Framing crews cut studs, joists, rafters and sheathing all day, often on a roof or ladder far from a socket. They want a cordless rear-handle circular saw in the worm-drive layout: blade on the left in plain view, the main grip behind it and a second grip on top. It must take the blades they already buy and the pack that our other 18 V tools use. It is sold without that pack.

The saw lives outdoors in dust, rain and frost, is set down hard, and hangs from a joist between cuts. Starting it must take two separate actions. The teeth below the saw must cover themselves whenever it leaves the work. It has to meet IEC 62841-2-5.

We make cordless hand tools. Assembly is by hand, and the plant has no welding line.

| Need | Target or limit |
|---|---|
| Yearly volume | 100,000 |
| Works cost without pack | 95 US dollars at most |
| Blade | 184 mm, bore 15.88 mm, kerf 1.8 mm |
| Pack | 18 V, 0.7 kg, 78 mm wide; slides onto rails 50 mm across; four contacts 9 mm apart |
| Square cut | at least 60 mm deep, adjustable down to 5 mm |
| Cut at 45 degrees | through 38 mm lumber |
| Bevel | 0 to at least 45 degrees; 22.5 and 45 found by feel |
| Blade speed, unloaded | at least 5,000 rpm |
| Steady motor power | at least 700 W |
| Blade covered after a cut | within 0.3 s |
| Length | 520 mm at most |
| Mass without pack | 4.2 kg at most |
| Lean on the top grip | 150 N |
| Hanging | 60 N, from a 38 mm joist |

## Design

**What the cuts and the crew ask of it**

A 184 mm blade reaches 92 mm from its axis. For 60 mm of cut, everything between spindle and timber must fit in 32 mm. I put the spindle 25.3 mm above the sole, which gives 66.7 mm.

At 6,000 rpm, 800 W is 1.3 N m at the blade. I design the drive for 4 N m, since a pinched blade pulls far more than a steady cut. The other loads are a 150 N lean on the top grip and 60 N on the hook.

**Getting the motor out of the way of the shoe**

A motor directly on the spindle needs no gears, but its 76 mm drum reaches 38 mm below the axis. With a 3 mm shoe the cut is then 92 − 38 − 3 = 51 mm, so it fails. A worm pair frees the depth, but its teeth slide. If it wastes 10%, that is 80 W of battery turned to heat, and its bronze wheel costs money.

I lay the motor across the saw, 24.4 mm above the spindle, and join them with one helical pair of 12 and 47 teeth, module 0.8. A 23,500 rpm rotor then gives 6,000 rpm. At 4 N m the tooth force is 4,000 / 19.5 = 205 N, or about 205 / (12 × 0.8 × 0.25) = 85 MPa at the pinion's root. Case-hardened 16MnCr5 bears about 430 MPa there. The flanks see 190 × 2.4 × √(205 / (12 × 9.9) × 59 / 47) = 670 MPa, and bear about 1,500. The gear sits between a ball bearing and a needle bearing, so the spindle is held on both sides of it.

**Where the pack goes**

The saw is 463 mm long over the front clamp lever. A pack behind the grip, with its 78 mm width along the saw, would make it 541 mm. Instead it slides down beside the handle, from 40 to 118 mm behind the spindle, just clear of the motor drum, which ends at 38 mm. The controller lies in the handle next to it, in a finned aluminium tray. The motor's fan draws air between the fins, through a duct under the pack's nose and past the stator.

**Setting the depth**

A head that slides straight up keeps the grip at one angle, but needs two true guides that dust can jam. I swing the head about one 8 mm pin at the front. At the rear an M8 stud runs in a slotted link, and a lever nut clamps the two. The slot lets the head rise until the blade is 2.3 mm above the sole. A ball drops into the link at 12.7, 19.1 and 38.1 mm. The price is a grip that tilts 24 degrees at the shallowest of these.

**Tilting without losing the line**

Curved tracks centred on the cutting line would keep that line still, but they need matched arcs front and rear. Two shoulder screws in line are cheaper. The axis stands 14.3 mm above the sole, so the cut moves 11.6 mm sideways at 45 degrees, and the shoe has a second sight notch for it. The quadrant's slot ends the tilt at 50 degrees, where the lever that lifts the swinging guard clears the shoe by an estimated 2.4 mm. At 53 degrees only 0.6 mm would be left, and if the lever caught, the guard would stay open.

The front quadrant is clamped at 72 mm radius. Thirty newtons on the lever, 35 mm out, give about 1.05 / (0.2 × 0.006) = 875 N. Two faces at a friction of 0.15 hold 875 × 0.3 × 0.072 = 19 N m. A 150 N lean, 85 mm to one side, asks for 13 N m. The rear pivot has no clamp, which saves a lever but leaves the head's own stiffness to keep the rear true. How far the head twists under that lean has still to be worked out.

**Covering the teeth**

A fixed guard covers the top of the blade, and a swinging one closes round the teeth below. At the front the teeth stay bare from 43 mm above the sole, where the fixed guard ends, to 33 mm below it. The swinging guard can't reach right up to the sole: there a board would push its 102 mm rim open on an arm of 25 mm, while friction held it shut on one of √(102² − 25²) = 99 mm, so a friction of 25 / 99 = 0.25 would jam it. It must reach as far round as a board's edge still opens it, and the arc left bare has to pass IEC 62841-2-5; its swing and closing time then have to be worked out again. The swinging guard opens 150 degrees on a dry acetal bush, since grease would hold dust. Its spring, of 1.4 mm wire with 5.1 turns, is wound 245 degrees when shut: 292 N mm per turn × 0.68 = 200 N mm. With a guard of about 0.25 kg at 80 mm, and 260 N mm on average, it shuts in roughly 0.18 s.

For starting, a thumb button blocks the trigger until it is pressed 3.5 mm and brings a notch in line.

**Materials that 95 dollars and 100,000 a year allow**

Shoe, guards and gear case are die cast in aluminium A380. Magnesium is a third lighter, but the estimated mass is within the limit without it, so the cheaper metal wins. Casting asks for draft and even walls near 2.5 mm. Only seats, pivot faces and holes are machined.

Handle shells, motor housing and top grip are moulded in PA6-GF30, with rubber moulded onto the shells where the hand closes. Quadrant, rear bracket, link and depth lever are all stamped from one gauge of S355, 3.04 mm. With no welding line, the quadrant's ears are bent from its own sheet. Flanges and the long clamp nut are sintered, which forms their flats and hexagon without milling.

Stator, rotor, bearings, blade, ball plungers, switch, lamp, clips and standard screws are bought.

**Building it by hand**

The gear case is the base. Onto it go the bearing box with spindle and gear, the closed handle with its wired controller, the rotor, and the motor housing with its stator. The top grip follows, then the swinging guard, blade and upper guard. The shoe is built up apart, pinned on at the front and screwed on at the rear, and the depth lever comes last. Screws, presses, clips and one rivet do most of the joining; the lamp is glued in and the controller potted.

**Check against the brief**

- Blade and pack: met; the spindle is 15.85 mm for the 15.88 mm bore, the rails are 50 mm across, the contacts 9 mm apart, and the 78 mm pack clears the drum by 2 mm.
- Square cut: met, 66.7 mm down to nothing.
- Cut at 45 degrees: met, 47.6 mm at the blade's middle: (81 + 6.6) × 0.707 + 11 − 25.3.
- Bevel: met, 0 to 50 degrees, with ball detents at 22.5 and 45.
- Blade speed: 6,000 rpm by the ratio, to be tested.
- Steady power: the motor is rated at 800 W; to be tested hot.
- Two actions to start: met by the button's shape.
- Blade covered after a cut: missed at the front, where teeth stay bare down to 33 mm below the sole. The guard as drawn shuts in about 0.18 s by calculation; the new one's time is still to be worked out, and tested.
- Length: met, 463 mm.
- Mass: estimated at 3.7 kg, to be weighed.
- Top grip: its bar sees about 3.4 MPa (150 × 99 / 4 / 1,090), where damp PA6-GF30 bears roughly 100; legs and screws are to be tested.
- Hanging: the 7.9 mm steel hook sees 60 × 72.5 × 21 / 32 / 17.6 = 162 MPa at its drilled section, and S355 yields at 355. A 38 mm joist fits. The nylon lugs are to be tested.
- IEC 62841-2-5: to be tested, with the arc of teeth that the new guard leaves bare at the front.
- Dust, rain, frost and hard knocks: not shown. The controller is potted, but the switch and Hall sensors aren't; spray, dust, cold and drop tests are to be run on the whole saw.
- Works cost: not costed, so the 95 dollars stay open until every piece and the assembly are priced at 100,000 a year. The single gear stage, aluminium, shared sheet gauge, sintered pieces and single bevel clamp serve it.

I accept one weak spot: 800 W is modest for wet, thick timber. Two more stay open. Soft start and braking depend on controller software still to be written, and the bond of the rubber grips is untried; the software must be finished and proved, and the bond peel-tested, before release.

One other I don't accept. In cuts under about 13 mm deep the guard opens stiffly and is better lifted by its lever. That brings a hand near the blade, so the guard's nose must be reshaped until a board's edge opens it freely down to 5 mm, to be tried on timber.

The model below doesn't have the new guard yet. It decides whether the teeth are covered, so the saw can't be released without it.

design.py (build123d, millimetres) builds the pieces and their assembly, and ends with product, the parts list, where each made piece names the folder of its shop programs. Its other words: bodies: what moves as one, the first standing still; joins: how the copies of a body hold; joints: a tree, each at 0 in the pose drawn; stops: copies that meet at the end of a range; couples: gears, screws, belts and cables; followers: pushed along until they touch; springs: their two ends; cables: drawn only; order: each copy with the way it comes from, and how far; show: about six seconds of the product at work; stands: false if it is held, hung or bolted down; pushed: stays until it is moved on; yearly: how many are made in a year; spec: the ratings, loads, sizes and flows of such a product; turn: leaves its place by turning. Part 1 of 3:

FILE: design.py
"""Cordless 18 V rear-handle circular saw. Sizes run from the spindle's axis in the back face of the blade:
x to the rear, y toward the motor, z up. Castings and mouldings are built there, round pieces along their own z."""

from functools import cache
from math import acos, asin, atan2, cos, degrees, dist, hypot, pi, radians, sin, sqrt, tan

from build123d import *



def polar(radius, angle, about=(0, 0)):
    return (about[0] + radius * cos(radians(angle)), about[1] + radius * sin(radians(angle)))


def bearing_to(point, about):
    return degrees(atan2(point[1] - about[1], point[0] - about[0]))


def angle_between(a, b, opposite):
    return degrees(acos((a * a + b * b - opposite**2) / (2 * a * b)))


# Outlines are lists of corners: (u, v, radius), and for the handle (x, z, radius, width of the crown).
PITCH, TAP_DRILL = {4: 0.7, 5: 0.8, 6: 1, 8: 1.25}, {4: 3.3, 5: 4.2, 6: 5, 8: 6.8}
SHEET, BEND_R = 3.04, 2.5  # brackets, link and lever

# Blade: 184 mm on the 5/8 inch arbor
BLADE_R, BLADE_T, ARBOR, KERF, TEETH = 92, 1.21, 15.875, 1.8, 24
TIP, TOP_BEVEL = [(BLADE_R, 0), (87.5, 1.2), (87.9, 3), (91.5, 2.1)], 15  # hook and top clearance; the tops are bevelled left and right in turn
VENTS, VENT_R, VENT_AF = 19, 72, 8.5
FLANGE_D, FLANGE_T, FLATS = 33, 4, 13

# Shoe
CUT_DEPTH = 66.7
SOLE = CUT_DEPTH - BLADE_R
DECK, SHOE_PARTING, SHOE_RIM = SOLE + 3, SOLE + 1.2, SOLE + 8
SHOE_LEFT, RAIL_Y, RAIL_STEP = -56, (-34, -42), 38  # the blade side's rail narrows where the guard's lever dips in a bevel cut
BAY_X, BAY_Y = 47, 48  # the opening's bay clears the gear case, and the lower guard's ribs in a steep bevel cut
SHOE = [(-169, SHOE_LEFT, 6), (157, SHOE_LEFT, 4), (157, 92, 4), (-169, 92, 6)]
SHOE_TOP = [(-170, -18.4), (-125, -13.6), (-110, -13.6), (-62, SHOE_RIM), (160, SHOE_RIM), (160, 0), (-170, 0)]
SHOE_OPENING = [(-102, RAIL_Y[0], 4), (RAIL_STEP - 12, RAIL_Y[0], 8), (RAIL_STEP, RAIL_Y[1], 8), (121, RAIL_Y[1], 4), (121, 36, 4),
                (BAY_X, 36, 3), (BAY_X, BAY_Y, 4), (-BAY_X, BAY_Y, 4), (-BAY_X, 36, 3), (-102, 36, 4)]
SHOE_POCKETS = [(-165.5, SHOE_LEFT + 3.5, -105, 88.5), (124, SHOE_LEFT + 3.5, 153.5, 36),
                (-102, 39, -BAY_X - 3, 61), (-BAY_X, BAY_Y + 3, -26, 61), (26, BAY_Y + 3, BAY_X, 61), (BAY_X + 3, 39, 104, 61), (107, 39, 153.5, 61),
                (-23, BAY_Y + 3, 23, 88.5), (-102, 64, -BAY_X - 3, 88.5), (-BAY_X, 64, -26, 88.5), (26, 64, BAY_X, 88.5), (BAY_X + 3, 64, 104, 88.5), (107, 64, 153.5, 88.5),
                *[(x, SHOE_LEFT + 3.5, x + wide, RAIL_Y[x > 0] - 3.5) for x, wide in ((-102, 40), (-59, 40), (-16, 42), (29, 44), (76, 45))]]
FENCE_X, FENCE_Y, FENCE_W, FENCE_TOP = -113.5, 84, 14.5, -11
SIDE_MILL, MILLED_Z = 19.05, -20.8

# Bevel: axis (y, z), clamp and detent
BEVEL_AXIS, BEVEL_MAX, DETENTS = (6, -11), 50, (0, 22.5, 45)  # any steeper, and the guard's lever comes too near the shoe
CLAMP_R, DETENT_R, CLAMP_ANGLE, INDEX_ANGLE = 72, 58.5, 54, 48
BEVEL_BOLT, DETENT = polar(CLAMP_R, CLAMP_ANGLE, BEVEL_AXIS), polar(DETENT_R, CLAMP_ANGLE, BEVEL_AXIS)
FRONT_X, REAR_X, POST_X, POST_FLOOR, POST_R, LUG_T = -134, 156, -152, -139, 12.7, 7.5
QUADRANT_IN, QUADRANT_OUT, QUADRANT_FOOT, ZERO_STOP_Y = 52.5, 81.5, -18.2, 76
JOGGLE_Z, JOGGLE_Y, JOGGLE_ANGLE, WEB_X, EAR_R = -0.5, 26, 60, -142.7, 9
PIVOT_HOLE, SHOULDER = 8.2, 3.3
SIGHTS = [BEVEL_AXIS[0] + ((BEVEL_AXIS[1] - SOLE) * sin(a) - BEVEL_AXIS[0] - BLADE_T / 2) / cos(a) for a in (0, pi / 4)]  # where the blade crosses the sole, square and at 45 degrees

# Depth
DEPTH_PIVOT, STUD, LINK_PIVOT, LINK_CENTRE = (-129, 21.5), (142, 19), (173.5, 9.5), (-13.5, -29)
NOSE_Y, SEAM, LINK_Y, LEVER_Y, STUD_SEAT = -13, 12, 13.5, -3, 28.1
EARS = (NOSE_Y - 0.2, SEAM + 0.2)
SLOT_R, SLOT_W, SLOT_FROM, SLOT_TO = dist(STUD, LINK_CENTRE), 9, bearing_to(STUD, LINK_CENTRE), 66
LINK = [(133.6, 0.5, 3), (145, 0.5, 4), (149, 8.5, 4), (161.5, 8.5, 2), (165, -0.9, 9), (184, -0.9, 10), (184, 19.7, 10), (167, 19.7, 4), (163, 22.7, 4), (156.8, 22.7, 2),
        (130.8, 94.2, 175), (65, 130.6, 20), (41.5, 132.5, 10), (42.5, 113.9, 9), (113.4, 79.4, 150), (133.2, 14.4, 3)]
TICK_STEP, TICK_W, TICK_DEEP = 6.35, 0.6, 0.2
LINK_BACK = LINK_Y + SHEET
TAB_Y = LINK_BACK + 0.1
PLUNGER, PLUNGER_GAP, DEPTH_DETENTS, DIMPLE = (154, 14.5), 0.4, (12.7, 19.1, 38.1), (3.3, 0.5)  # a ball drops into the back of the link at 1/2, 3/4 and 1 1/2 inch
DEPTH_LEVER = [(-12.5, -12.5, 12.4), (8, -12.5, 12), (15, 2.8, 6), (34.4, 10.5, 2), (34.4, 24, 1.6), (16, 24, 1.6), (16, 12.5, 4), (-12.5, 12.5, 12.4)]
PADDLE = (13, 57, 17.5, 27)  # from, to, bottom and top, about the stud

# Guards
GUARD = [(-127.8, -20, 1), (130, -20, 1), (130, 185, 128), (-106, 80, 4)]
GUARD_FACE, GUARD_EDGE, FACE_CENTRE, FACE_R, WINDOW_CENTRE, WINDOW_R = -17.5, 18, (4, -7), 111, (2.5, -2), 74
GUARD_SCREWS = [(-108, 42), (-56, 95.5), (62, 94), (118, 32)]
GUARD_TAP = (4, 11.5, 14)  # size, length of thread, depth drilled
LOWER_R, LOWER_FACE, LOWER_BACK, LOWER_PARTING, LOWER_SWING, LOWER_SLIDE = 102, -10.5, 11.3, 6.5, 150, 111
CHANNEL_R = LOWER_R - 3  # the floor of the blade's channel follows the rim
FIN = [(-78, -59.5, 1), (-42, -33.5, 110), (-2.3, -26, 3), (-2.3, -66, 4), (7, -76, 1), (-40, -80, 1)]
FIN_WINDOW = [(-48, -54.5, 2), (-14, -41, 2), (-18, -73, 2), (-35, -66, 30)]
LOBE = [(-76, -33, 2), (-87, -40, 5), (-90.5, -50, 25), (-82, -83.5, 2), (-78.5, -83.5, 2), (-73.5, -78, 1), (-60, -66, 1), (-66, -46, 1)]
NOSE_CROTCH = (-78, 0, -66)
LEVER_AT, LEVER_BACK, LEVER_SEAT = (62.3, 0), -19, -21
GUARD_LEVER = [(46.3, 3.5, 9.7), (63, -16.4, 9.7), (80.5, 9.3, 2), (97.5, 9.5, 1.5), (97.5, 15.8, 1.5), (74.5, 15.5, 5)]
HUB_D, HUB_FACE, HUB_END, BUSH_D, BUSH_END = 35, 9.1, 21, 36.9, 21.8
STOP_R, STOP_ANGLE, STOP_D, STOP_Y, STOP_POST, STRIKER = 50, 191.5, 20, (8, 18), 11.6, (31, 60, 16.5)  # the guard meets the stop with a rib: from, to, top
STOP = polar(STOP_R, STOP_ANGLE)
COIL, COIL_R, COIL_WIRE, COIL_PITCH, COIL_TURNS, COIL_Y, COIL_LEGS = (0, 1.8), 24.6, 1.4, 1.75, 5.1, 21.1, (45, 47)  # its legs lift the coil away from the work
COIL_START = bearing_to(STOP, COIL) + degrees(acos((COIL_R + COIL_WIRE / 2 + STOP_POST / 2 + 0.15) / dist(STOP, COIL)))
COIL_END = COIL_START + 360 * COIL_TURNS
PEG = polar(COIL_LEGS[1] - 5, COIL_END + 90, polar(COIL_R + COIL_WIRE / 2 + 2.55, COIL_END, COIL))
PORT, PORT_D, PORT_Y = (-80, 62), 25, 46

# Drive
MODULE, HELIX, PINION_Z, GEAR_Z, SHIFT, BACKLASH = 0.8, 15, 12, 47, 0.25, 0.08
MOTOR = (0, MODULE / cos(radians(HELIX)) * (PINION_Z + GEAR_Z) / 2)
PINION_Y, GEAR_Y, GEAR_BORE = (28.5, 41.5), (29, 41), 12
WALL_Y, WALL_BACK, GEAR_FLOOR, SPIGOT_D, FRONT_SEAT, REAR_SEAT = 25, 27.5, 42, 43, 28.01, 22.01  # the helix and the wave washer press the rotor onto the front seat's shoulder
KEY, KEYWAY = (10, 4, 2.5), (GEAR_BORE / 2 + 1.8, 4.06)  # DIN 6885: length, width and depth of its seat; reach and width in the gear
SPINDLE_NOSE, SPINDLE_BEARING_Y, FRONT_BEARING_Y, REAR_BEARING_Y = -4.4, 10, 50, 129.8
CASE_R, DRUM_R, DRUM_END, MOTOR_END, MOTOR_WALL = 39.25, 38, 69, 140.5, 2.5
REGISTER_D, REGISTER_L, MOTOR_EARS = 74.5, 3, (45, 135, 225, 315)  # the motor housing is spigoted into the gear case
MOTOR_SCREWS = [polar(43, a, MOTOR) for a in MOTOR_EARS]
DUCT = [(22, 2, 0), (38, 2, 7.5), (38, -10, 4), (66, -10, 4), (66, 12, 4), (39, 12, 1), (39, 22, 4), (22, 22, 0)]  # takes wires and cooling air from the handle, under the pack's nose
BOX_SCREWS = [*MOTOR_SCREWS[2:], (0, 45)]
STACK_Y, STATOR_R, ROTOR_R, ROTOR_BORE, BAFFLE_Y, BAFFLE_FLAT = (90, 120), 29, 15.5, 11, 80, -34
STATOR_SCREWS = [polar(29.5, a) for a in (135, 315)]
LOCK_Y, LOCK_TRAVEL, LOCK_HEAD, LOCK_CLIP, LOCK_TIP = 62.5, 5, CASE_R + 14.2, CASE_R - 2.8, 8.8
LED_Y, LED_ANGLE, LED_SEAT, LED_AIM = 42, 185, -7.8, (-95, SIGHTS[0], SOLE)  # it looks under the guard's back wall at the line just ahead of the teeth

# Handle
HANDLE_Y, HANDLE_HALF, HANDLE_WALL, SKIN = 51, 18, 3, 1.2
CROWN = [(0, 0), (0.3, 0.05), (0.58, 0.2), (0.8, 0.45), (0.93, 0.72), (1, 1)]  # shares of the height and of the crown's width
HANDLE = [(27, 67.5, 4, 3), (41, 58, 4, 3), (41, -12, 5, 3), (151, -11, 10, 3), (165.5, -8, 8, 4), (199, 8.5, 15, 6), (276.5, 21, 4, 4), (280, 30, 4, 4), (271.3, 55.3, 100, 9),
          (261, 81, 120, 14), (240, 112, 130, 15), (222, 131.5, 35, 13), (214.5, 145, 8, 9), (215, 154.5, 4, 6), (208, 162.5, 5, 7), (190.3, 170.3, 4, 9), (139.5, 145.3, 4, 10),
          (129.7, 126.7, 5, 8), (137, 99, 6, 6), (124.7, 89.8, 6, 5), (111, 86.3, 10, 4), (88, 82, 20, 3), (27, 82, 5, 3)]
HAND_HOLE = [(149.5, 118, 2, 4), (160.6, 126.5, 22, 7), (174, 130.5, 12, 8), (185, 126, 10, 6), (191.5, 112, 12, 4), (190.5, 103, 5, 5), (206, 88, 60, 13), (227, 66, 50, 14),
             (236, 50, 15, 11), (235.5, 35, 10, 6), (197, 30, 22, 5), (184.5, 35.5, 12, 5), (176.4, 47, 15, 4)]
BODY_HOLE = [(107, 55, 2, 2), (120, 58, 2, 2), (137, 4, 2, 2), (115, 1.5, 3, 2), (107, 24, 8, 2)]
TRIGGER_BAR = [(159.5, 88, 0.6), (161, 84.3, 0.6), (195, 101.7, 0.6), (191, 104, 0.6)]
HANDLE_FACET = [(139, 68, 3), (163, 59.5, 3), (172, 36, 4), (178, 18, 4), (143, 14, 4), (131, 48, 4)]
HANDLE_SCOOP = [(128, 124, 2), (142.5, 116, 4), (147, 101, 4), (134, 99, 2)]
GRIP = [(225, 151.7, 1), (208.7, 151.7, 2), (189.5, 128.7, 2), (196.7, 116, 12), (197.6, 104, 4), (190, 94, 1), (195, 50, 1), (211, 42, 1), (226, 22.2, 2), (286, 32.6, 1), (290, 90, 1)]
GRIP_LINES = [[(232, 49.4), (274, 55.8)], [(218, 148.5), (209.3, 148.5), (192.6, 128.6), (199, 117)],
              [(218, 145), (210.3, 145), (196.2, 128.3), (213.5, 111), (230.3, 107), (250.4, 77.4), (253.3, 80.7), (231.7, 119), (222.6, 124.4), (211, 140)]]
GRIP_FIELD = [(200.5, 119), (212, 107.6), (228.5, 103.5), (248.5, 73.5), (255, 73.5), (261, 57), (238, 53.5), (230, 67.5), (208, 90), (200.5, 99)]
DIMPLE_R, DIMPLE_PITCH, GROOVE_W, GROOVE_DEEP = 1.6, 3.4, 0.9, 0.45
SHELL_SCREWS = [(150, 136), (199, 152), (238, 81), (258, 42), (205, 20), (156, 62), (157, 8), (113, 72)]
MOUNT_SCREWS = [(38, 72), (72, -2), (137, 37)]
SCREW_SEAT = HANDLE_Y + 3
TRIGGER_PIVOT, TRIGGER_SWING, TRIGGER_HALF = (187, 140), 9, 7
TRIGGER = [(174, 106, 3), (177.5, 102.8, 3), (194, 105.5, 1), (194, 143, 5), (184, 155.5, 1), (176, 155.5, 0.8),
           (176, 153, 0.4), (181, 152, 1), (181.5, 141, 3), (175, 131, 2), (176.8, 117, 25)]
TRIGGER_SPRING, TRIGGER_PIN = (194, 208, 109.5), 24
SWITCH, SWITCH_TAGS, SWITCH_HINGE = (206.3, 125.5), (-8, 0.8, 8), (-8.6, 7.6)
LOCK_OFF_X, LOCK_OFF_TRAVEL, LOCK_OFF_HALF, LOCK_OFF_SPRING = 172.8, 3.5, 5, (134, 143)
LOCK_OFF = [(-2.5, 143, 0.5), (2.5, 143, 0.5), (2.5, 154.2, 0.3), (0, 154.2, 0.4), (0, 159.5, 0.4), (2.5, 159.5, 0.4), (2.5, 165.5, 2), (-2.5, 165.5, 2), (-2.5, 152.5, 0.4),
            (-5, 152.5, 0.4), (-5, 150, 0.4), (-2.5, 150, 0.4)]
RIBS = [(158, 152.6, 170.1, 154.4), (165, 144.7, 170.1, 146.4), (175.5, 144, 177.2, 148.5), (168.5, 131, 174.5, 134),  # round the lock-off
        (208, 104.6, 209.8, 114.9), (198.4, 113.3, 209, 114.9), (204, 104.6, 209, 106.3)]  # the trigger's stop and spring seat
SIDE_GUIDE = (169, 144.7, 176.5, 146.4)  # keeps the lock-off's foot from cocking
WRENCH_Z, WRENCH_AF, WRENCH_LUGS = -14.3, 5, (116, 146)
BOARD, BOARD_EDGE, BOARD_T, SINK_Y, SINK_T, SINK_TOP, PAD_T = (74.5, 37), (-24.5, -28, 24.5, 38), 1.6, 45, 2.5, 54.5, 0.5
BOARD_Y = SINK_Y + SINK_T + PAD_T
BOARD_SCREWS, CANS = [(54, 2.5), (95, 2.5), (105.5, 66)], [(-18.5, 10), (-11.5, 32), (19.5, 25.5)]
BRIDGES = (-17, -3, 11)  # the three half bridges; wire pads are (x, z, width, length); they and the capacitors' cans lie about the board's zero
WIRE_PADS = {"J1": [(20.2, 13.6, 7, 7), (-3.2, 25, 1.5, 2.4), (-8.5, 25, 1.5, 2.4), (10, -22, 9, 5)], "M1": [(x + 6, -7.5, 5, 9) for x in BRIDGES],
             "J2": [(0.75 + 2.5 * i, 25, 1.5, 2.4) for i in range(6)], "SW1": [(-13.5, 25, 1.5, 2.4), (-11, 25, 1.5, 2.4)], "D2": [(-21, 17.3, 1.5, 2.4), (-18.5, 17.3, 1.5, 2.4)]}
FINS, FIN_PITCH, FIN_T, FIN_H, FIN_Z = 9, 5.6, 2.2, 8, (9, 72)
FIN_X = [BOARD[0] + FIN_PITCH * (i - (FINS - 1) / 2) for i in range(FINS)]
PHASE_PLUGS, HALL_PLUG, PLUG_Y = [(49.2, 0), (54.1, -3.8), (59, 0)], (53, 6), 76
LEAD_D, WIRE_BEND = 4.2, 3.2  # the heavy leads; the radius of every wire's bends, in its diameters
LAID_Y = BOARD_Y + BOARD_T + LEAD_D / 2
# The seat is for the maker's own slide-on 18 V pack, sold apart with its cell protection and thermistor: 78 wide, its nose 20 past the end stop
PACK_X, RAILS, RAIL_Z, LATCH_Z, TERMINAL_T, TERMINAL_Z = 79, 50, (30, 76), (70, 75), 1.21, 40.5
TERMINALS = [PACK_X + 9 * (i - 1.5) for i in range(4)]
BLOCK_SCREWS = [(PACK_X - 8, 24.5), (PACK_X + 8, 24.5)]
TERMINAL = [(-0.8, -6.5, 0.7), (8.5, -6.5, 1.5), (8.5, 6.5, 4), (-0.8, 6.5, 0.7), (-0.8, 3.5, 0.3), (-11, 3.5, 1.5), (-11, -3.5, 1.5), (-0.8, -3.5, 0.3)]
TERMINAL_FACE, TERMINAL_HOLES = DRUM_END + 2.5, (-3, -7.5)  # the first hole keys it in the block, the second takes the wire

# Top handle and rafter hook
NEAR_LEG = [(-34.5, 83.5, 4), (-2, 83.5, 4), (-18.3, 156.7, 11.5), (-42, 156.7, 11.5)]
NEAR_POCKETS = [[(-31.5, 87, 1), (-6.3, 87, 1), (-12.9, 117.7, 1), (-34.5, 115.7, 1)], [(-34.8, 118, 1.5), (-13.4, 120, 1.5), (-18.2, 142.4, 6), (-37.4, 142.4, 5)]]
BAR_TIP = [(-39, 144.7, 0.6), (-18.8, 144.7, 0.6), (-23.3, 153, 5), (-34.5, 153, 5)]
FAR_LEG = [(-22, 44, 6), (23, 44, 6), (27, 120, 8), (-21, 168.8, 16), (-49.5, 168.8, 17)]
BAR = [(42, (-28.9, 144.6), 13.1), (141, (-26.6, 148.3), 18.2)]
FOOT_Y, FAR_FACE = 141.5, 152
NEAR_SCREWS, FAR_SCREWS = [(-19.5, 93.5), (-21.5, 104.5)], [(-12, 54), (12, 54)]
HOOK, HOOK_D, HOOK_R, HOOK_START, HOOK_BACK, HOOK_LOW, HOOK_TIP = (161, 84), 7.938, 14, -27, 152, 11.5, 70  # it swings out about (y, z), and takes timber 57 thick and of any depth
HOOK_LUGS, HOOK_SPRING, HOOK_PINS, HOOK_SWING, HOOK_LIFT = (-17, 15), (-15.2, 0.8), (-21.3, 3.9), 90, 1  # places along x


def raised(at, depth):
    """Where a point of the head stands at that depth of cut."""
    arm = hypot(*DEPTH_PIVOT)
    swing = degrees(asin((CUT_DEPTH - depth - DEPTH_PIVOT[1]) / arm) + asin(DEPTH_PIVOT[1] / arm))
    return polar(dist(at, DEPTH_PIVOT), bearing_to(at, DEPTH_PIVOT) + swing, DEPTH_PIVOT)


def slot_angle(depth):
    """Where the stud stands in the link's slot."""
    return bearing_to(LINK_PIVOT, LINK_CENTRE) + angle_between(dist(LINK_PIVOT, LINK_CENTRE), SLOT_R, dist(raised(STUD, depth), LINK_PIVOT))


def dimple_at(depth):
    """The point of the link that lies under the ball."""
    ball, lean = raised(PLUNGER, depth), bearing_to(raised(STUD, depth), LINK_PIVOT) - bearing_to(polar(SLOT_R, slot_angle(depth), LINK_CENTRE), LINK_PIVOT)
    return polar(dist(ball, LINK_PIVOT), bearing_to(ball, LINK_PIVOT) - lean, LINK_PIVOT)


DEPTH_MAX = (angle_between(dist(STUD, DEPTH_PIVOT), dist(LINK_PIVOT, DEPTH_PIVOT), dist(polar(SLOT_R, SLOT_TO, LINK_CENTRE), LINK_PIVOT))
             + bearing_to(LINK_PIVOT, DEPTH_PIVOT) - bearing_to(STUD, DEPTH_PIVOT))
TICKS = [(SLOT_R + out, length, slot_angle(i * step) - 4.4)  # radius, length, angle; they are read at the lower edge of the lever's eye
         for out, length, step, numbers in ((9.5, 7, TICK_STEP, range(9)), (-7, 3, TICK_STEP / 2, range(1, 18))) for i in numbers]


# Planes, places and the two kinds of feature that most pieces use

def side(y):
    return Plane.XZ.offset(-y)


def across(x):
    return Plane.YZ.offset(x)


def level(z):
    return Plane.XY.offset(z)


def on_y(at, y=0, way=1):
    return Location(Plane((at[0], y, at[1]), (1, 0, 0), (0, way, 0)))


def on_x(at, x=0, way=1):
    return Location(Plane((x, *at), (0, 1, 0), (way, 0, 0)))


def rectangle(u0, v0, u1, v1, radius=0):
    return [(u0, v0, radius), (u1, v0, radius), (u1, v1, radius), (u0, v1, radius)]


def spoke(angle, corners, about=(0, 0)):
    """Corners given along and across a radius."""
    return [(*polar(u, angle, polar(v, angle + 90, about)), r) for u, v, r in corners]

def outline(corners, inset=0, crown=0):
    """The face inside rounded corners, moved in by inset and by the share crown of each corner's own width."""
    points = [Vector(c[0], c[1]) for c in corners]
    hand = 1 if sum(a.cross(b).Z for a, b in zip(points, points[1:] + points[:1])) > 0 else -1

    def ways(ring):
        return [((p - ring[i - 1]).normalized(), (ring[(i + 1) % len(ring)] - p).normalized()) for i, p in enumerate(ring)]

    moved = [p + Vector(0, 0, hand).cross(a + b) * ((inset + crown * sum(c[3:])) / (1 + a.dot(b))) for p, (a, b), c in zip(points, ways(points), corners)]
    rounds = []
    for p, (a, b), c in zip(moved, ways(moved), corners):
        radius = c[2] and max(c[2] - inset * (1 if a.cross(b).Z * hand > 0 else -1), 0.3)
        half = radians(a.get_angle(b)) / 2
        rounds.append((p - a * radius * tan(half), p + (b - a).normalized() * radius * (1 / cos(half) - 1), p + b * radius * tan(half)))
    edges = []
    for before, arc, c in zip(rounds[-1:] + rounds, rounds, corners):
        edges += [Edge.make_line(before[2], arc[0])] + ([Edge.make_three_point_arc(*arc)] if c[2] else [])
    return Face(Wire(edges))


def drafted(corners, plane, *levels, ruled=True):
    """A loft through one outline at several levels (place, inset)."""
    return Solid.make_loft([(plane(at) * outline(corners, *inset)).outer_wire() for at, *inset in levels], ruled)


def turned(*steps, bore=0):
    """A solid of revolution about z through steps (z, diameter)."""
    with BuildPart() as body:
        with BuildSketch(Plane.XZ):
            Polygon((bore / 2, steps[0][0]), *[(d / 2, z) for z, d in steps if d], (bore / 2, steps[-1][0]), align=None)
        revolve(axis=Axis.Z)
    return body.part

def tapped(size, thread, drilled, cast=False):
    """A tapped hole along z, or the lead that is cored for it."""
    d = TAP_DRILL[size]
    if cast:
        return turned((0, d - 0.25), (2 * d, 0.85 * d - 0.25))
    return turned((0, size), (thread, size), (thread, d), (drilled, d), (drilled + 0.3 * d, 0))


def bosses(places, *steps):
    """The same turned boss or hole along y at each place."""
    return [on_y(at) * turned(*steps) for at in places]


# Shoe, bevel and depth

def shoe_slides():
    """The hollow of the post and the two slots for a rip fence."""
    y, z = BEVEL_BOLT
    with BuildPart() as hollow:
        add(drafted([(y - POST_R - 0.8, -18, 4.5), (y + POST_R + 0.8, -18, 4.5), (y + POST_R, z + POST_R, 12.4), (y - POST_R, z + POST_R, 12.4)], across, (-172, 2), (POST_FLOOR, 3.5)))
        add(on_x(DETENT) * turned((FRONT_X - 12, 8.2), (FRONT_X, 9.4)), mode=Mode.SUBTRACT)
    slot = rectangle(FENCE_X - FENCE_W / 2, DECK + 1, FENCE_X + FENCE_W / 2, DECK + 6, 0.9)
    return hollow.part, drafted(slot, side, (SHOE_LEFT - 2, -0.4), (SHOE_LEFT + 5, 0.1)), drafted(slot, side, (94, -0.7), (FENCE_Y - 7, 0.1))


def sole_recesses():
    """They core out the feet of the post and the two lugs."""
    feet = [(POST_X - 2, POST_FLOOR, BEVEL_BOLT[0], 5.5)] + [(x - LUG_T + 0.5, x - 2.3, BEVEL_AXIS[0], 7.5) for x in (FRONT_X, REAR_X)]
    return [drafted(rectangle(x0, y - 8, x1, y + 8, 2), level, (SOLE, 0), (SOLE + high, 0.6)) for x0, x1, y, high in feet]


SHOE_CUTS = [(FRONT_X + SIDE_MILL / 2, -6, 63), (REAR_X + SIDE_MILL / 2, -6, 18)]  # the faces that the two brackets turn on


def make_shoe(cast=False):
    (y, z), (pivot_y, pivot_z) = BEVEL_BOLT, BEVEL_AXIS
    lug = [(pivot_y - 11, DECK - 1, 0), (pivot_y + 11, DECK - 1, 0), (pivot_y + 6.5, pivot_z + 7.5, 7), (pivot_y - 6.5, pivot_z + 7.5, 7)]
    post = [(y - POST_R - 0.9, DECK - 1, 0), (y + POST_R + 0.9, DECK - 1, 0), (y + POST_R, z + POST_R, 12.4), (y - POST_R, z + POST_R, 12.4)]
    post_side = [(POST_X - 6, DECK - 1, 0), (FRONT_X + 1.1, DECK - 1, 0), (FRONT_X + 0.2, z + 13, 0), (POST_X, z + 13, 0), (POST_X - 0.6, 14, 6), (POST_X - 4.5, 6, 6)]
    index = [(y + 11, DECK - 1, 0), (y + 17.3, DECK - 1, 0), (*polar(QUADRANT_OUT + 6, INDEX_ANGLE, BEVEL_AXIS), 0.6), (*polar(QUADRANT_OUT - 2.5, INDEX_ANGLE, BEVEL_AXIS), 0)]
    notches = [[(SHOE[0][0] - 2, at - 4, 0), (SHOE[0][0] + 6, at, 0.8), (SHOE[0][0] - 2, at + 4, 0)] for at in SIGHTS]
    with BuildPart() as shoe:
        add(drafted(SHOE, level, (SOLE, 1), (SHOE_PARTING, 0), (-13, 0.35)))
        with BuildSketch(side(0)):
            Polygon(*SHOE_TOP, align=None)
        extrude(amount=100, both=True, mode=Mode.SUBTRACT)
        add([drafted(cut, level, (SOLE, -0.5), (SHOE_PARTING, 0), (-12, -0.6)) for cut in (SHOE_OPENING, *notches)], mode=Mode.SUBTRACT)
        add([drafted(rectangle(*pocket, 3), level, (DECK, 1.2), (DECK + 0.8, 0.45), (-12, -0.25)) for pocket in SHOE_POCKETS], mode=Mode.SUBTRACT)
        add(drafted(post, across, (-165, 0), (-125, 0)) & drafted(post_side, side, (20, 0), (70, 0)))
        add(drafted(index, across, (FRONT_X - 5, 0), (FRONT_X, 0))  # the bevel scale is read at the top edge of this rib
            & drafted([(FRONT_X - 4.3, DECK - 1, 0), (FRONT_X - 0.1, DECK - 1, 0), (FRONT_X - 1, z + 9, 0), (FRONT_X - 3.4, z + 9, 0)], side, (y, 0), (y + 20, 0)))
        for x0, x1, back in ((FRONT_X - LUG_T, FRONT_X, 0.9), (REAR_X - LUG_T, REAR_X, 0.85)):
            add(drafted(lug, across, (x0 - 5, 0), (x1 + 5, 0)) & drafted([(x0 - 3.5, DECK - 1, 0), (x1 + back, DECK - 1, 0), (x1 + 0.25, 0, 0), (x0 + 1, 0, 0), (x0 + 0.3, -16, 0)], side, (-9, 0), (21, 0)))
        add(drafted(rectangle(FENCE_X - 10.5, FENCE_Y - 6, FENCE_X + 10.5, FENCE_Y + 7.5, 2), level, (DECK - 1, 0), (FENCE_TOP, 0.4)))
        add(Pos(FRONT_X + SHEET / 2, ZERO_STOP_Y) * turned((DECK - 1, 10.5), (QUADRANT_FOOT - 1, 10)))
        add([*shoe_slides(), *sole_recesses()], mode=Mode.SUBTRACT)
        if not cast:
            with BuildSketch(level(MILLED_Z)):
                for x, y0, y1 in SHOE_CUTS:
                    with Locations((x, (y0 + y1) / 2)):
                        SlotCenterToCenter(y1 - y0, SIDE_MILL, rotation=90)
            extrude(amount=90, mode=Mode.SUBTRACT)
            add([on_x(BEVEL_AXIS, FRONT_X, -1) * turned((0, 6.4), (0.2, 6), (14, 6)), on_x(BEVEL_AXIS, REAR_X, -1) * turned((0, 6.4), (0.2, 6), (14, 6)),
                 on_x(BEVEL_BOLT, FRONT_X, -1) * turned((0, 10.8), (2.1, 6.6), (6, 6.6)), on_x(DETENT, FRONT_X, -1) * turned((0, 5), (12.5, 5)),
                 Pos(FRONT_X + SHEET / 2, ZERO_STOP_Y) * turned((SOLE, 5), (QUADRANT_FOOT, 5)), Pos(FENCE_X, FENCE_Y) * turned((DECK + 4, 5), (FENCE_TOP, 5))], mode=Mode.SUBTRACT)
    return shoe.part


TONGUE = (EARS[0] + BEND_R, EARS[1] - BEND_R)
JOGGLE_R = BEND_R + SHEET / 2
JOGGLE_FLAT = (FRONT_X - WEB_X - 2 * JOGGLE_R * (1 - cos(radians(JOGGLE_ANGLE)))) / sin(radians(JOGGLE_ANGLE))
WEB_Z = JOGGLE_Z + 2 * JOGGLE_R * sin(radians(JOGGLE_ANGLE)) + JOGGLE_FLAT * cos(radians(JOGGLE_ANGLE))
JOGGLE_RELIEF = [(TONGUE[1], WEB_Z + 0.2, 1.5), (JOGGLE_Y + 1, WEB_Z + 0.2, 0), (JOGGLE_Y + 1, 20, 0), (TONGUE[1], 20, 0)]  # the joggle is wider than the web, as it is twisted by the head
NEAR_EAR, FAR_EAR = ([(DEPTH_PIVOT[0] + x, DEPTH_PIVOT[1] + z, r) for x, z, r in [(-15, -EAR_R, 0), (EAR_R, -EAR_R, 8.9), (EAR_R, EAR_R, 8.9), *root]]
                     for root in ([(-7.3, EAR_R, 7), (-7.3, 1.1, 0.8), (-15, 1.1, 0)], [(-15, EAR_R, 0)]))  # the far ear bears more, and has a deeper root
BEVEL_TICKS = [(QUADRANT_OUT - 1.7 - length / 2, length, INDEX_ANGLE - a) for a in range(0, BEVEL_MAX + 1, 5) for length in [2 if a % 15 else 3]]  # clear of the bolt's head


def quadrant_plate():
    """The flat part of the quadrant in (y, z), with the tongue up to its first bend."""
    top = CLAMP_ANGLE + 8
    with BuildSketch() as plate:
        with Locations(BEVEL_AXIS):
            Circle(QUADRANT_OUT)
            Circle(QUADRANT_IN, mode=Mode.SUBTRACT)
        Polygon(BEVEL_AXIS, (BEVEL_AXIS[0], QUADRANT_FOOT), (120, QUADRANT_FOOT), polar(160, top, BEVEL_AXIS), align=None, mode=Mode.INTERSECT)
        add(outline([(0, QUADRANT_FOOT, 6), (75, QUADRANT_FOOT, 0), (75, JOGGLE_Z - 3, 0), (JOGGLE_Y, JOGGLE_Z - 3, 2), (JOGGLE_Y, JOGGLE_Z, 0), (TONGUE[0], JOGGLE_Z, 0),
                     (TONGUE[0], JOGGLE_Z - 3.5, 5)]))
        fillet([v for v in plate.vertices() if v.X > JOGGLE_Y + 3], 7)
        with Locations(BEVEL_AXIS):
            Circle(PIVOT_HOLE / 2, mode=Mode.SUBTRACT)
        with Locations(*[polar(DETENT_R, CLAMP_ANGLE - a, BEVEL_AXIS) for a in DETENTS]):
            Circle(1.55, mode=Mode.SUBTRACT)
        with BuildSketch(mode=Mode.SUBTRACT) as slot:  # for the square neck of the bolt
            with Locations(BEVEL_AXIS):
                Circle(CLAMP_R + 3.3)
                Circle(CLAMP_R - 3.3, mode=Mode.SUBTRACT)
            Polygon(BEVEL_AXIS, polar(160, CLAMP_ANGLE - BEVEL_MAX - 2.6, BEVEL_AXIS), polar(160, CLAMP_ANGLE + 3.5, BEVEL_AXIS), align=None, mode=Mode.INTERSECT)
            fillet(slot.vertices(), 0.6)
    return plate.sketch


def marks(ticks, centre):
    with BuildSketch() as lines:
        for radius, length, angle in ticks:
            with Locations(polar(radius, angle, centre)):
                Rectangle(length, TICK_W, rotation=angle)
    return lines.sketch


def make_bevel_quadrant():
    x, z = DEPTH_PIVOT
    with BuildPart() as quadrant:
        extrude(across(FRONT_X) * quadrant_plate(), SHEET, (1, 0, 0))
        with BuildSketch(side(TONGUE[0])):
            with BuildLine() as joggle:
                first = JernArc((FRONT_X + SHEET / 2, JOGGLE_Z), (0, 1), JOGGLE_R, JOGGLE_ANGLE)
                flat = PolarLine(first @ 1, JOGGLE_FLAT, direction=first % 1)
                second = JernArc(flat @ 1, flat % 1, JOGGLE_R, -JOGGLE_ANGLE)
                Line(second @ 1, (WEB_X + SHEET / 2, z - EAR_R))
            sweep(Edge.make_line((FRONT_X, JOGGLE_Z), (FRONT_X + SHEET, JOGGLE_Z)), joggle.wire())
        extrude(amount=TONGUE[0] - JOGGLE_Y)
        add(drafted(JOGGLE_RELIEF, across, (WEB_X - 1, 0), (FRONT_X, 0)), mode=Mode.SUBTRACT)
        with BuildPart():
            with BuildSketch(level(z - EAR_R)):
                add(outline(rectangle(WEB_X, EARS[0] - SHEET, 0, EARS[1] + SHEET, BEND_R + SHEET)))
                add(outline(rectangle(WEB_X + SHEET, EARS[0], 9, EARS[1], BEND_R)), mode=Mode.SUBTRACT)
            extrude(amount=2 * EAR_R)
            web = [(TONGUE[0], 0, 0), (TONGUE[1], 0, 0), (TONGUE[1], FAR_EAR[-1][1], 0), (TONGUE[0], NEAR_EAR[-1][1], 0)]
            add(drafted(NEAR_EAR, side, (-30, 0), (TONGUE[0], 0)) + drafted(web, across, (WEB_X - 1, 0), (FRONT_X, 0)) + drafted(FAR_EAR, side, (TONGUE[1], 0), (30, 0)), mode=Mode.INTERSECT)
            add(bosses([DEPTH_PIVOT], (-30, 8), (30, 8)), mode=Mode.SUBTRACT)
        extrude(across(FRONT_X + SHEET) * marks(BEVEL_TICKS, BEVEL_AXIS), TICK_DEEP, (-1, 0, 0), mode=Mode.SUBTRACT)
    return quadrant.part


BRACKET_BEND, BRACKET_Z = (REAR_X + SHEET + BEND_R, TAB_Y - BEND_R), (-6, 6)
BRACKET_WEB = [(BRACKET_BEND[1], BRACKET_Z[1], 0), (5, BRACKET_Z[1], 5), (-3, -6, 8), (-3, -19.5, 8), (13.1, -19.5, 6), (13.1, BRACKET_Z[0], 0.8), (BRACKET_BEND[1], BRACKET_Z[0], 0)]
BRACKET_TAB = [(BRACKET_BEND[0], BRACKET_Z[0], 0), (164, BRACKET_Z[0], 2), (167.5, 0.5, 3), (182.5, 0.5, 8.5), (182.5, 18.5, 8.5), (165.5, 18.5, 7), (164, BRACKET_Z[1], 1.6), (BRACKET_BEND[0], BRACKET_Z[1], 0)]


def make_rear_bracket():
    with BuildPart() as bracket:
        with BuildSketch(across(REAR_X)):
            add(outline(BRACKET_WEB))
            with Locations(BEVEL_AXIS):
                Circle(PIVOT_HOLE / 2, mode=Mode.SUBTRACT)
        extrude(amount=SHEET)
        with BuildSketch(level(BRACKET_Z[0])):
            with Locations(BRACKET_BEND):
                Circle(BEND_R + SHEET)
                Circle(BEND_R, mode=Mode.SUBTRACT)
                Rectangle(9, 9, align=(Align.MAX, Align.MIN), mode=Mode.INTERSECT)
        extrude(amount=BRACKET_Z[1] - BRACKET_Z[0])
        with BuildSketch(side(TAB_Y)):
            add(outline(BRACKET_TAB))
            with Locations(LINK_PIVOT):
                Circle(3.05, mode=Mode.SUBTRACT)
        extrude(amount=-SHEET)
    return bracket.part


def link_plate():
    with BuildSketch() as plate:
        add(outline(LINK))
        SlotArc(Edge.make_circle(SLOT_R, Plane(LINK_CENTRE), SLOT_FROM + 0.17, SLOT_TO - 0.17), SLOT_W, mode=Mode.SUBTRACT)
        with Locations(LINK_PIVOT):
            Circle(PIVOT_HOLE / 2, mode=Mode.SUBTRACT)
    return plate.sketch


def make_depth_link():
    with BuildPart() as link:
        extrude(link_plate(), SHEET, (0, 0, 1))
        extrude(level(SHEET) * marks(TICKS, LINK_CENTRE), TICK_DEEP, (0, 0, -1), mode=Mode.SUBTRACT)
        with Locations(*map(dimple_at, DEPTH_DETENTS)):
            add(turned((0, DIMPLE[0]), DIMPLE[::-1], (DIMPLE[1] + 0.3 * DIMPLE[0], 0)), mode=Mode.SUBTRACT)
    return link.part


def make_depth_lever():
    with BuildPart() as lever:
        with BuildSketch():
            add(outline(DEPTH_LEVER))
            RegularPolygon(6.55, 6, major_radius=False, mode=Mode.SUBTRACT)
            with Locations((25, 19.3)):
                Circle(1.6, mode=Mode.SUBTRACT)  # keys the paddle
        extrude(amount=SHEET)
    return lever.part


def paddle_underside():
    return drafted([(-30, -20, 0), (100, -20, 0), (100, PADDLE[2] + 3, 0), (PADDLE[1], PADDLE[2] + 3, 0), (35, PADDLE[2], 0), (-30, PADDLE[2], 0)], side, (-50, 0), (50, 0))


def paddle_insert():
    return on_y((0, 0), SHEET / 2, -1) * make_depth_lever()


def make_depth_paddle():
    """It is moulded on the lever."""
    x0, x1, z0, z1 = PADDLE
    plan = rectangle(x0, -9, x1, 9, 4)
    with BuildPart() as paddle:
        add(drafted(plan, level, (z0, 0), (z1 - 1.5, 0.2), (z1, 1.5)))
        add([drafted(rectangle(*pocket, 1), level, (z0, 0), (z1 - 2.5, 0.15)) for pocket in ((x0 + 3.3, -6.6, 35, -3.7), (x0 + 3.3, 3.7, 35, 6.6), (37, -6.6, x1 - 2.5, 6.6))], mode=Mode.SUBTRACT)
        add([paddle_insert(), paddle_underside()], mode=Mode.SUBTRACT)
    return paddle.part


NUT_L = LINK_Y - 1.6 - LEVER_Y


def make_depth_nut(thread=8):
    with BuildPart() as nut:
        add(turned((0, 17), (NUT_L, 17)))
        with BuildSketch(level(NUT_L)):
            RegularPolygon(6.5, 6, major_radius=False)
        extrude(amount=SHEET - 0.2)
        Hole(thread / 2)
    return nut.part


BEVEL_NUT = (6, 10, 5.2)
LEVER_ROOT = POST_FLOOR - 1.6 - POST_X + 1.5  # from the washer to the lever's hub
BEVEL_HUB = [(-11, 0, 0.6), (11.4, 0, 0.6), (11.4, 12.4, 1), (-1, 12.9, 3), (-7, 7.5, 8)]
BEVEL_ARM = [(-2, 8, 1.5), (16.2, 7, 6), (16.2, 29.5, 2.5), (12, 29.5, 1.2), (12, 12, 3), (-1, 12, 1.5)]


def beside(x):
    return across(x).shift_origin((x, 0, LEVER_ROOT))


def bevel_lever_hollows():
    """One cores out the hub, the other leaves room for the end of the bolt."""
    return [drafted([(-6.6, 2.2, 0.6), (9.2, 2.2, 1), (9.2, 10, 1), (-0.6, 10.3, 2), (-4.4, 6.4, 4)], beside, (-8, 0), (5.6, 0.25)),
            drafted(rectangle(-3.5, BEVEL_NUT[2] - 0.15, 3.5, LEVER_ROOT - 1, 0.3), across, (-8, 0), (3.8, 0.12))]


def make_bevel_lever():
    """It is moulded round its nut."""
    with BuildPart() as lever:
        add([drafted(BEVEL_HUB, beside, (-8, 0.15), (0, 0), (8, 0.15)), drafted(BEVEL_ARM, beside, (0, 0), (40, 0.4), (41, 1))])
        add(turned((0.4, 14.6), (LEVER_ROOT + 0.5, 14.6)))
        add([make_nut(*BEVEL_NUT), turned((0, 7), (BEVEL_NUT[2], 7)), *bevel_lever_hollows()], mode=Mode.SUBTRACT)
    return lever.part


PIVOT_SCREW = [(-8, 4.8), (-7.4, 6), (0, 6), (0, 8), (SHOULDER, 8), (SHOULDER, 12), (SHOULDER + 2, 12), (SHOULDER + 3.5, 9)]
RELIEF = (4.7, 1.3)  # diameter and width, where the thread runs out
PIN_L = EARS[1] - EARS[0] + 2 * SHEET + 0.35  # under the head to the groove
PIVOT_PIN = [(-PIN_L - 3, 7), (-PIN_L - 2.5, 7.96), (0, 7.96), (0, 14), (2, 14), (3, 11.5)]  # ground, since it holds the blade square
RIVET = [(-SHOULDER - SHEET, 6), (-SHOULDER, 6), (-SHOULDER, 8), (0, 8), (0, 11.5), (1, 11.5), (2, 8)]


def make_pivot_screw():
    with BuildPart() as screw:
        add(grooved(PIVOT_SCREW, -RELIEF[1], *RELIEF))
        with BuildSketch(level(PIVOT_SCREW[-1][0])):
            RegularPolygon(2, 6, major_radius=False)
        extrude(amount=-2.5, mode=Mode.SUBTRACT)
    return screw.part


def grooved(steps, at, groove_d, width):
    with BuildPart() as pin:
        add(turned(*steps))
        with BuildSketch(level(at)):
            Circle(20)
            Circle(groove_d / 2, mode=Mode.SUBTRACT)
        extrude(amount=width, mode=Mode.SUBTRACT)
    return pin.part


def make_pivot_pin():
    return grooved(PIVOT_PIN, -PIN_L - 0.95, 7, 0.95)


def make_link_rivet():
    return turned((RIVET[0][0] - 1.6, 9), (RIVET[0][0], 9), *RIVET)


# Guards and blade

def guard_body(wall=0):
    """The upper guard as a whole disc with its facet and edge bevel; with wall, the room inside it."""
    with BuildPart() as body:
        add(drafted(GUARD, side, (SEAM, wall), (-9, wall + 0.5 + 0.15 * wall), (GUARD_FACE - 1, wall + 7)))
        face = GUARD_FACE + 1.2 * wall
        add(bosses([FACE_CENTRE], (face, 2 * FACE_R - wall), (face + 18, 2 * FACE_R + 72 - wall), (SEAM + 5, 2 * FACE_R + 72)), mode=Mode.INTERSECT)
    return body.part


def guard_boss(at):
    """A screw boss that runs out into the rim."""
    return spoke(bearing_to(at, (0, 0)), rectangle(-4, -4, 14, 4, 3.9), at)


def nose_hollow():
    return on_y(polar(9.6, 33, DEPTH_PIVOT)) * turned((NOSE_Y + 3, 3.6), (SEAM, 5))


def make_upper_guard(cast=False):
    x, z = DEPTH_PIVOT
    with BuildPart() as guard:
        add(guard_body())
        add(guard_body(2.5), mode=Mode.SUBTRACT)
        add([drafted(guard_boss(at), side, (GUARD_FACE, -0.7), (SEAM, 0)) & guard_body(1.2) for at in GUARD_SCREWS])
        add(bosses([WINDOW_CENTRE], (GUARD_FACE, 2 * WINDOW_R + 12), (GUARD_FACE + 1.7, 2 * WINDOW_R + 0.3), (GUARD_FACE + 3.5, 2 * WINDOW_R)), mode=Mode.SUBTRACT)
        with BuildSketch(across(0)):
            Polygon((GUARD_FACE - 1, GUARD_EDGE + 8), (GUARD_FACE + 1.7, GUARD_EDGE + 0.5), (SEAM + 1, GUARD_EDGE - 0.2), (SEAM + 1, -30), (GUARD_FACE - 1, -30), align=None)
        extrude(amount=150, both=True, mode=Mode.SUBTRACT)
        add(drafted([(x - 8.8, z - 8.8, 8.5), (x + 7, z - 8.8, 5), (x + 11.5, z - 2, 1), (x + 14, z + 13.5, 1), (x - 8.8, z + 6, 8.5)], side, (SEAM, 0), (NOSE_Y, 0.4)))  # nose
        add(bosses([DEPTH_PIVOT], (NOSE_Y, 7.6 if cast else 8), (SEAM, 6.1 if cast else 8)), mode=Mode.SUBTRACT)
        add([nose_hollow(), *[on_y(at, SEAM, -1) * tapped(*GUARD_TAP, cast) for at in GUARD_SCREWS]], mode=Mode.SUBTRACT)
    return guard.part

def blade_pocket():
    """The channel of the lower guard: it widens toward its mouth."""
    with BuildPart() as pocket:
        add(drafted([(1 - CHANNEL_R, -CHANNEL_R, CHANNEL_R), (CHANNEL_R - 1, -CHANNEL_R, CHANNEL_R), (CHANNEL_R + 1, 60, 0), (-CHANNEL_R - 1, 60, 0)], side, (-10, 6.2), (-5, 0), (5, 0), (10, 6.2)))
        with BuildSketch(across(0)):
            Polygon((-6.6, -100), (6.75, -100), (9.6, 61), (-9.4, 61), align=None)
        extrude(amount=110, both=True, mode=Mode.INTERSECT)
    return pocket.part.rotate(Axis.Y, 90 - LOWER_SLIDE)

def make_lower_guard(cast=False):
    x, z = LEVER_AT
    touch = degrees(asin(STOP_D / 2 / STOP_R))
    shut, wide = STOP_ANGLE + touch, STOP_ANGLE - touch - LOWER_SWING  # the two edges that meet the rubber stop; the first runs straight out to the nose, so that the work can't jam on it
    back = [(*polar(15, shut), 1), (*polar(84, shut), 1), (*polar(88, 215), 1), (*polar(88, 230), 1), (*polar(48, 232), 4), (*polar(47, 264), 4), (*polar(88, 267), 1), (*polar(88, 277), 1),
            (*polar(47, 280), 4), (*polar(56, 314), 30), (*polar(57, 349), 4), (*polar(88, 353), 1), (87, 14.5, 1), (62, 14.5, 4), (*polar(STRIKER[1] + 2, wide), 1), (*polar(15, wide), 1)]
    strikers = [spoke(shut, rectangle(STRIKER[0], 0, STRIKER[1], 3.8, 1.2)), spoke(wide, rectangle(STRIKER[0], -3.8, STRIKER[1], 0, 1.2))]
    with BuildPart() as guard:
        add(bosses([(0, 0)], (LOWER_FACE, 2 * LOWER_R - 14), (-6.3, 2 * LOWER_R - 0.8), (LOWER_PARTING, 2 * LOWER_R), (LOWER_PARTING + 0.8, 2 * LOWER_R - 0.2), (LOWER_BACK, 2 * LOWER_R - 14)))
        add(bosses([(0, 0)], (LOWER_FACE, 148), (LOWER_FACE + 1, 146), (0, 145), (0, 154), (LOWER_BACK, 155.5)), mode=Mode.SUBTRACT)
        add(drafted([(-110, -58, 0), (-60, -58, 0), (40, 15.7, 0), (110, 15.7, 0), (110, -110, 0), (-110, -110, 0)], side, (LOWER_FACE, 0.5), (LOWER_PARTING, 0), (LOWER_BACK, 0.3)), mode=Mode.INTERSECT)
        add(drafted(FIN, side, (-5.5, 0), (LOWER_FACE + 1, 0.2), (LOWER_FACE, 0.9)))
        add(drafted([(x - 7, z - 7, 5), (x + 14, z - 22, 1), (x + 16, z + 15, 1), (x - 7, z + 7, 5)], side, (-5.5, 0), (LOWER_FACE, 0.3)))
        add(drafted(FIN_WINDOW, side, (LOWER_FACE, -2.8), (LOWER_FACE + 1.8, -0.2), (-5, 0)), mode=Mode.SUBTRACT)
        add(drafted(rectangle(x - 5.5, z - 6, x + 5.5, z + 6, 3), side, (LOWER_FACE, -0.3), (LEVER_SEAT, 0)))
        add([drafted(back, side, (LOWER_PARTING, 0), (LOWER_BACK, 0.3)), drafted(LOBE, side, (LOWER_PARTING, 0), (LOWER_BACK - 1, 0.3)), *[drafted(rib, side, (LOWER_BACK, 0.3), (STRIKER[2], 0.6)) for rib in strikers]])
        add(drafted(spoke(210.5, rectangle(66, -4.8, 78.5, 4.8, 2.5)), side, (LOWER_PARTING, 0), (LOWER_BACK, -0.4)), mode=Mode.SUBTRACT)
        add([drafted(rectangle(*rib, 1), side, (LOWER_PARTING + 0.5, -0.4), (-6, 0)) for rib in ((-87.3, -60.8, -79, -58.4), (-80.3, -81.5, -77.9, -62))])  # the nose that rides up the work
        fillet(guard.edges().sort_by_distance(NOSE_CROTCH)[0], 1)  # between its lower rib and the rim
        add(bosses([(0, 0)], (LOWER_PARTING, 46), (LOWER_BACK, 45.5), (LOWER_BACK, 41.4), (HUB_END, 40.8)) + bosses([PEG], (LOWER_BACK, 5.2), (16, 4.8)))
        add(blade_pocket(), mode=Mode.SUBTRACT)
        with BuildSketch(side(LOWER_FACE)):  # arrow in the blade's direction
            SlotArc(Edge.make_circle(85.3, start_angle=245, end_angle=315), 4.5)
            Polygon(polar(85.3, 234), polar(90, 246), polar(80.5, 246), align=None)
        extrude(amount=-0.5, mode=Mode.SUBTRACT)
        if cast:
            add(bosses([(0, 0)], (LOWER_PARTING, BUSH_D - 2), (HUB_END, BUSH_D - 0.6)) + [on_y(LEVER_AT, LEVER_SEAT) * tapped(5, 0, 0, cast)], mode=Mode.SUBTRACT)
        else:
            add(bosses([(0, 0)], (0, 47), (HUB_FACE, 47), (HUB_FACE, BUSH_D), (WALL_Y, BUSH_D)) + bosses([LEVER_AT], (LEVER_SEAT, 5), (0, 5)), mode=Mode.SUBTRACT)
    return guard.part


def make_guard_bush():
    """The guard turns on it, dry; its flange is shut in between the hub and the bearing box"""
    with BuildPart() as bush:
        add(turned((HUB_FACE, BUSH_D - 0.13), (HUB_END, BUSH_D + 0.09), (HUB_END, 40.8), (BUSH_END, 40.8)))
        add(turned((HUB_FACE, HUB_D + 0.15), (BUSH_END, HUB_D + 0.39)), mode=Mode.SUBTRACT)
    return bush.part


def make_guard_lever():
    x, z = LEVER_AT
    with BuildPart() as lever:
        add(drafted(GUARD_LEVER, side, (LEVER_BACK, 0), (LEVER_BACK - 5.1, 0.15), (LEVER_BACK - 6.3, 1.1)))
        add(drafted(rectangle(77, 11, 96.2, 14.4, 1.2), side, (LEVER_BACK - 5.8, 0), (LEVER_BACK - 8.5, 0.3)))  # thumb rib
        add(drafted(rectangle(x - 5.5, z - 6, x + 5.5, z + 6, 3), side, (LEVER_BACK, -0.2), (LEVER_SEAT, -0.1)), mode=Mode.SUBTRACT)
        add(drafted([(66, 8.8, 0.3), (70, 7.5, 1), (72, 2, 0.3), (79, 11.3, 2), (95.3, 11.5, 0.8), (95.3, 13.8, 0.8), (75, 13.5, 3)], side, (LEVER_BACK, 0), (LEVER_BACK - 4.1, 0.1)), mode=Mode.SUBTRACT)
        add(bosses([LEVER_AT], (LEVER_BACK - 6.3, 11.4), (LEVER_SEAT - 2.2, 11), (LEVER_SEAT - 2.2, 5.4), (LEVER_SEAT, 5.4)), mode=Mode.SUBTRACT)
    return lever.part


def make_guard_stop():
    y0, y1 = STOP_Y
    return turned((y0, STOP_D - 1), (y0 + 0.5, STOP_D), (y1 - 0.5, STOP_D), (y1, STOP_D - 1), bore=9.6)  # stretched onto its sleeve


def coil_path():
    coil = Edge.make_helix(COIL_PITCH, COIL_PITCH * COIL_TURNS, COIL_R).rotate(Axis.Z, COIL_START).translate(COIL)
    return Wire([Edge.make_line(coil @ 0 - polar(COIL_LEGS[0], COIL_START + 90), coil @ 0), coil, Edge.make_line(coil @ 1, coil @ 1 + polar(COIL_LEGS[1], COIL_END + 90))])


def make_guard_spring():
    """A torsion spring round the hub, which the guard winds up as it opens"""
    path = coil_path()
    with BuildPart() as spring:
        with BuildSketch(Plane(path @ 0, (0, 0, 1), path % 0)):
            Circle(COIL_WIRE / 2)
        sweep(path=path, is_frenet=True)
    return spring.part


def blade_plate():
    """Seen from the guard's open side; it turns clockwise."""
    tooth = [(*TIP[3], 0), (*TIP[2], 0), (*TIP[1], 0), (82, 2.7, 2.5), (82, -2.5, 3), (89, -8.5, 8)]
    with BuildSketch() as plate:
        add(outline([(*polar(hypot(u, v), 183 - 360 / TEETH * i + bearing_to((u, v), (0, 0))), r) for i in range(TEETH) for u, v, r in tooth]))
        Circle(ARBOR / 2, mode=Mode.SUBTRACT)
        with PolarLocations(VENT_R, VENTS, 1.5):
            RegularPolygon(VENT_AF / 2, 6, major_radius=False, rotation=30, mode=Mode.SUBTRACT)
        with PolarLocations(62.5, 3):
            Circle(2.75, mode=Mode.SUBTRACT)
        with PolarLocations(18.5, 8):
            Circle(1.6, mode=Mode.SUBTRACT)
        with PolarLocations(84.5, 3, 170.5):
            SlotOverall(6, 1.5, rotation=90, mode=Mode.SUBTRACT)  # lets the hot rim stretch
    return plate.sketch


def make_blade():
    """A bought one, with its carbide tips."""
    low = KERF * tan(radians(TOP_BEVEL))
    with BuildPart() as blade:
        extrude(blade_plate(), BLADE_T, (0, 0, 1))
        for n, way in enumerate((1, -1)):
            sides = [level((BLADE_T + way * k * KERF) / 2) * outline([(u - low * (k < 0 and u > 90) - 0.1, v + 0.1, 0) for u, v in TIP]) for k in (1, -1)]
            with PolarLocations(0, TEETH // 2, 183 - 360 / TEETH * n):
                add(Solid.make_loft([face.outer_wire() for face in sides], True))
    return blade.part


def flatted_bore():
    with BuildSketch() as bore:
        Circle(ARBOR / 2 + 0.03)
        Rectangle(20, FLATS + 0.1, mode=Mode.INTERSECT)
    return bore.sketch


def flange(*steps):
    with BuildPart() as disc:
        add(turned(*steps))
        add(turned((0, 25), (0.4, 24)), mode=Mode.SUBTRACT)  # it grips the blade at its rim
        extrude(flatted_bore(), 12, (0, 0, 1), mode=Mode.SUBTRACT)
    return disc.part


def make_inner_flange():
    return flange((0, FLANGE_D), (3.5, FLANGE_D), (3.5, 20.5), (SPINDLE_BEARING_Y, 20.5))


def make_outer_flange():
    return flange((0, FLANGE_D), (FLANGE_T - 0.9, FLANGE_D), (FLANGE_T - 0.9, FLANGE_D - 0.6), (FLANGE_T, FLANGE_D - 4.5))


BLADE_BOLT, BOLT_HEX, BOLT_TOP = [(-14, 6.8), (-13.4, 8), (0, 8), (0, 20), (1.5, 20), (2.5, 16)], 13, 7.5
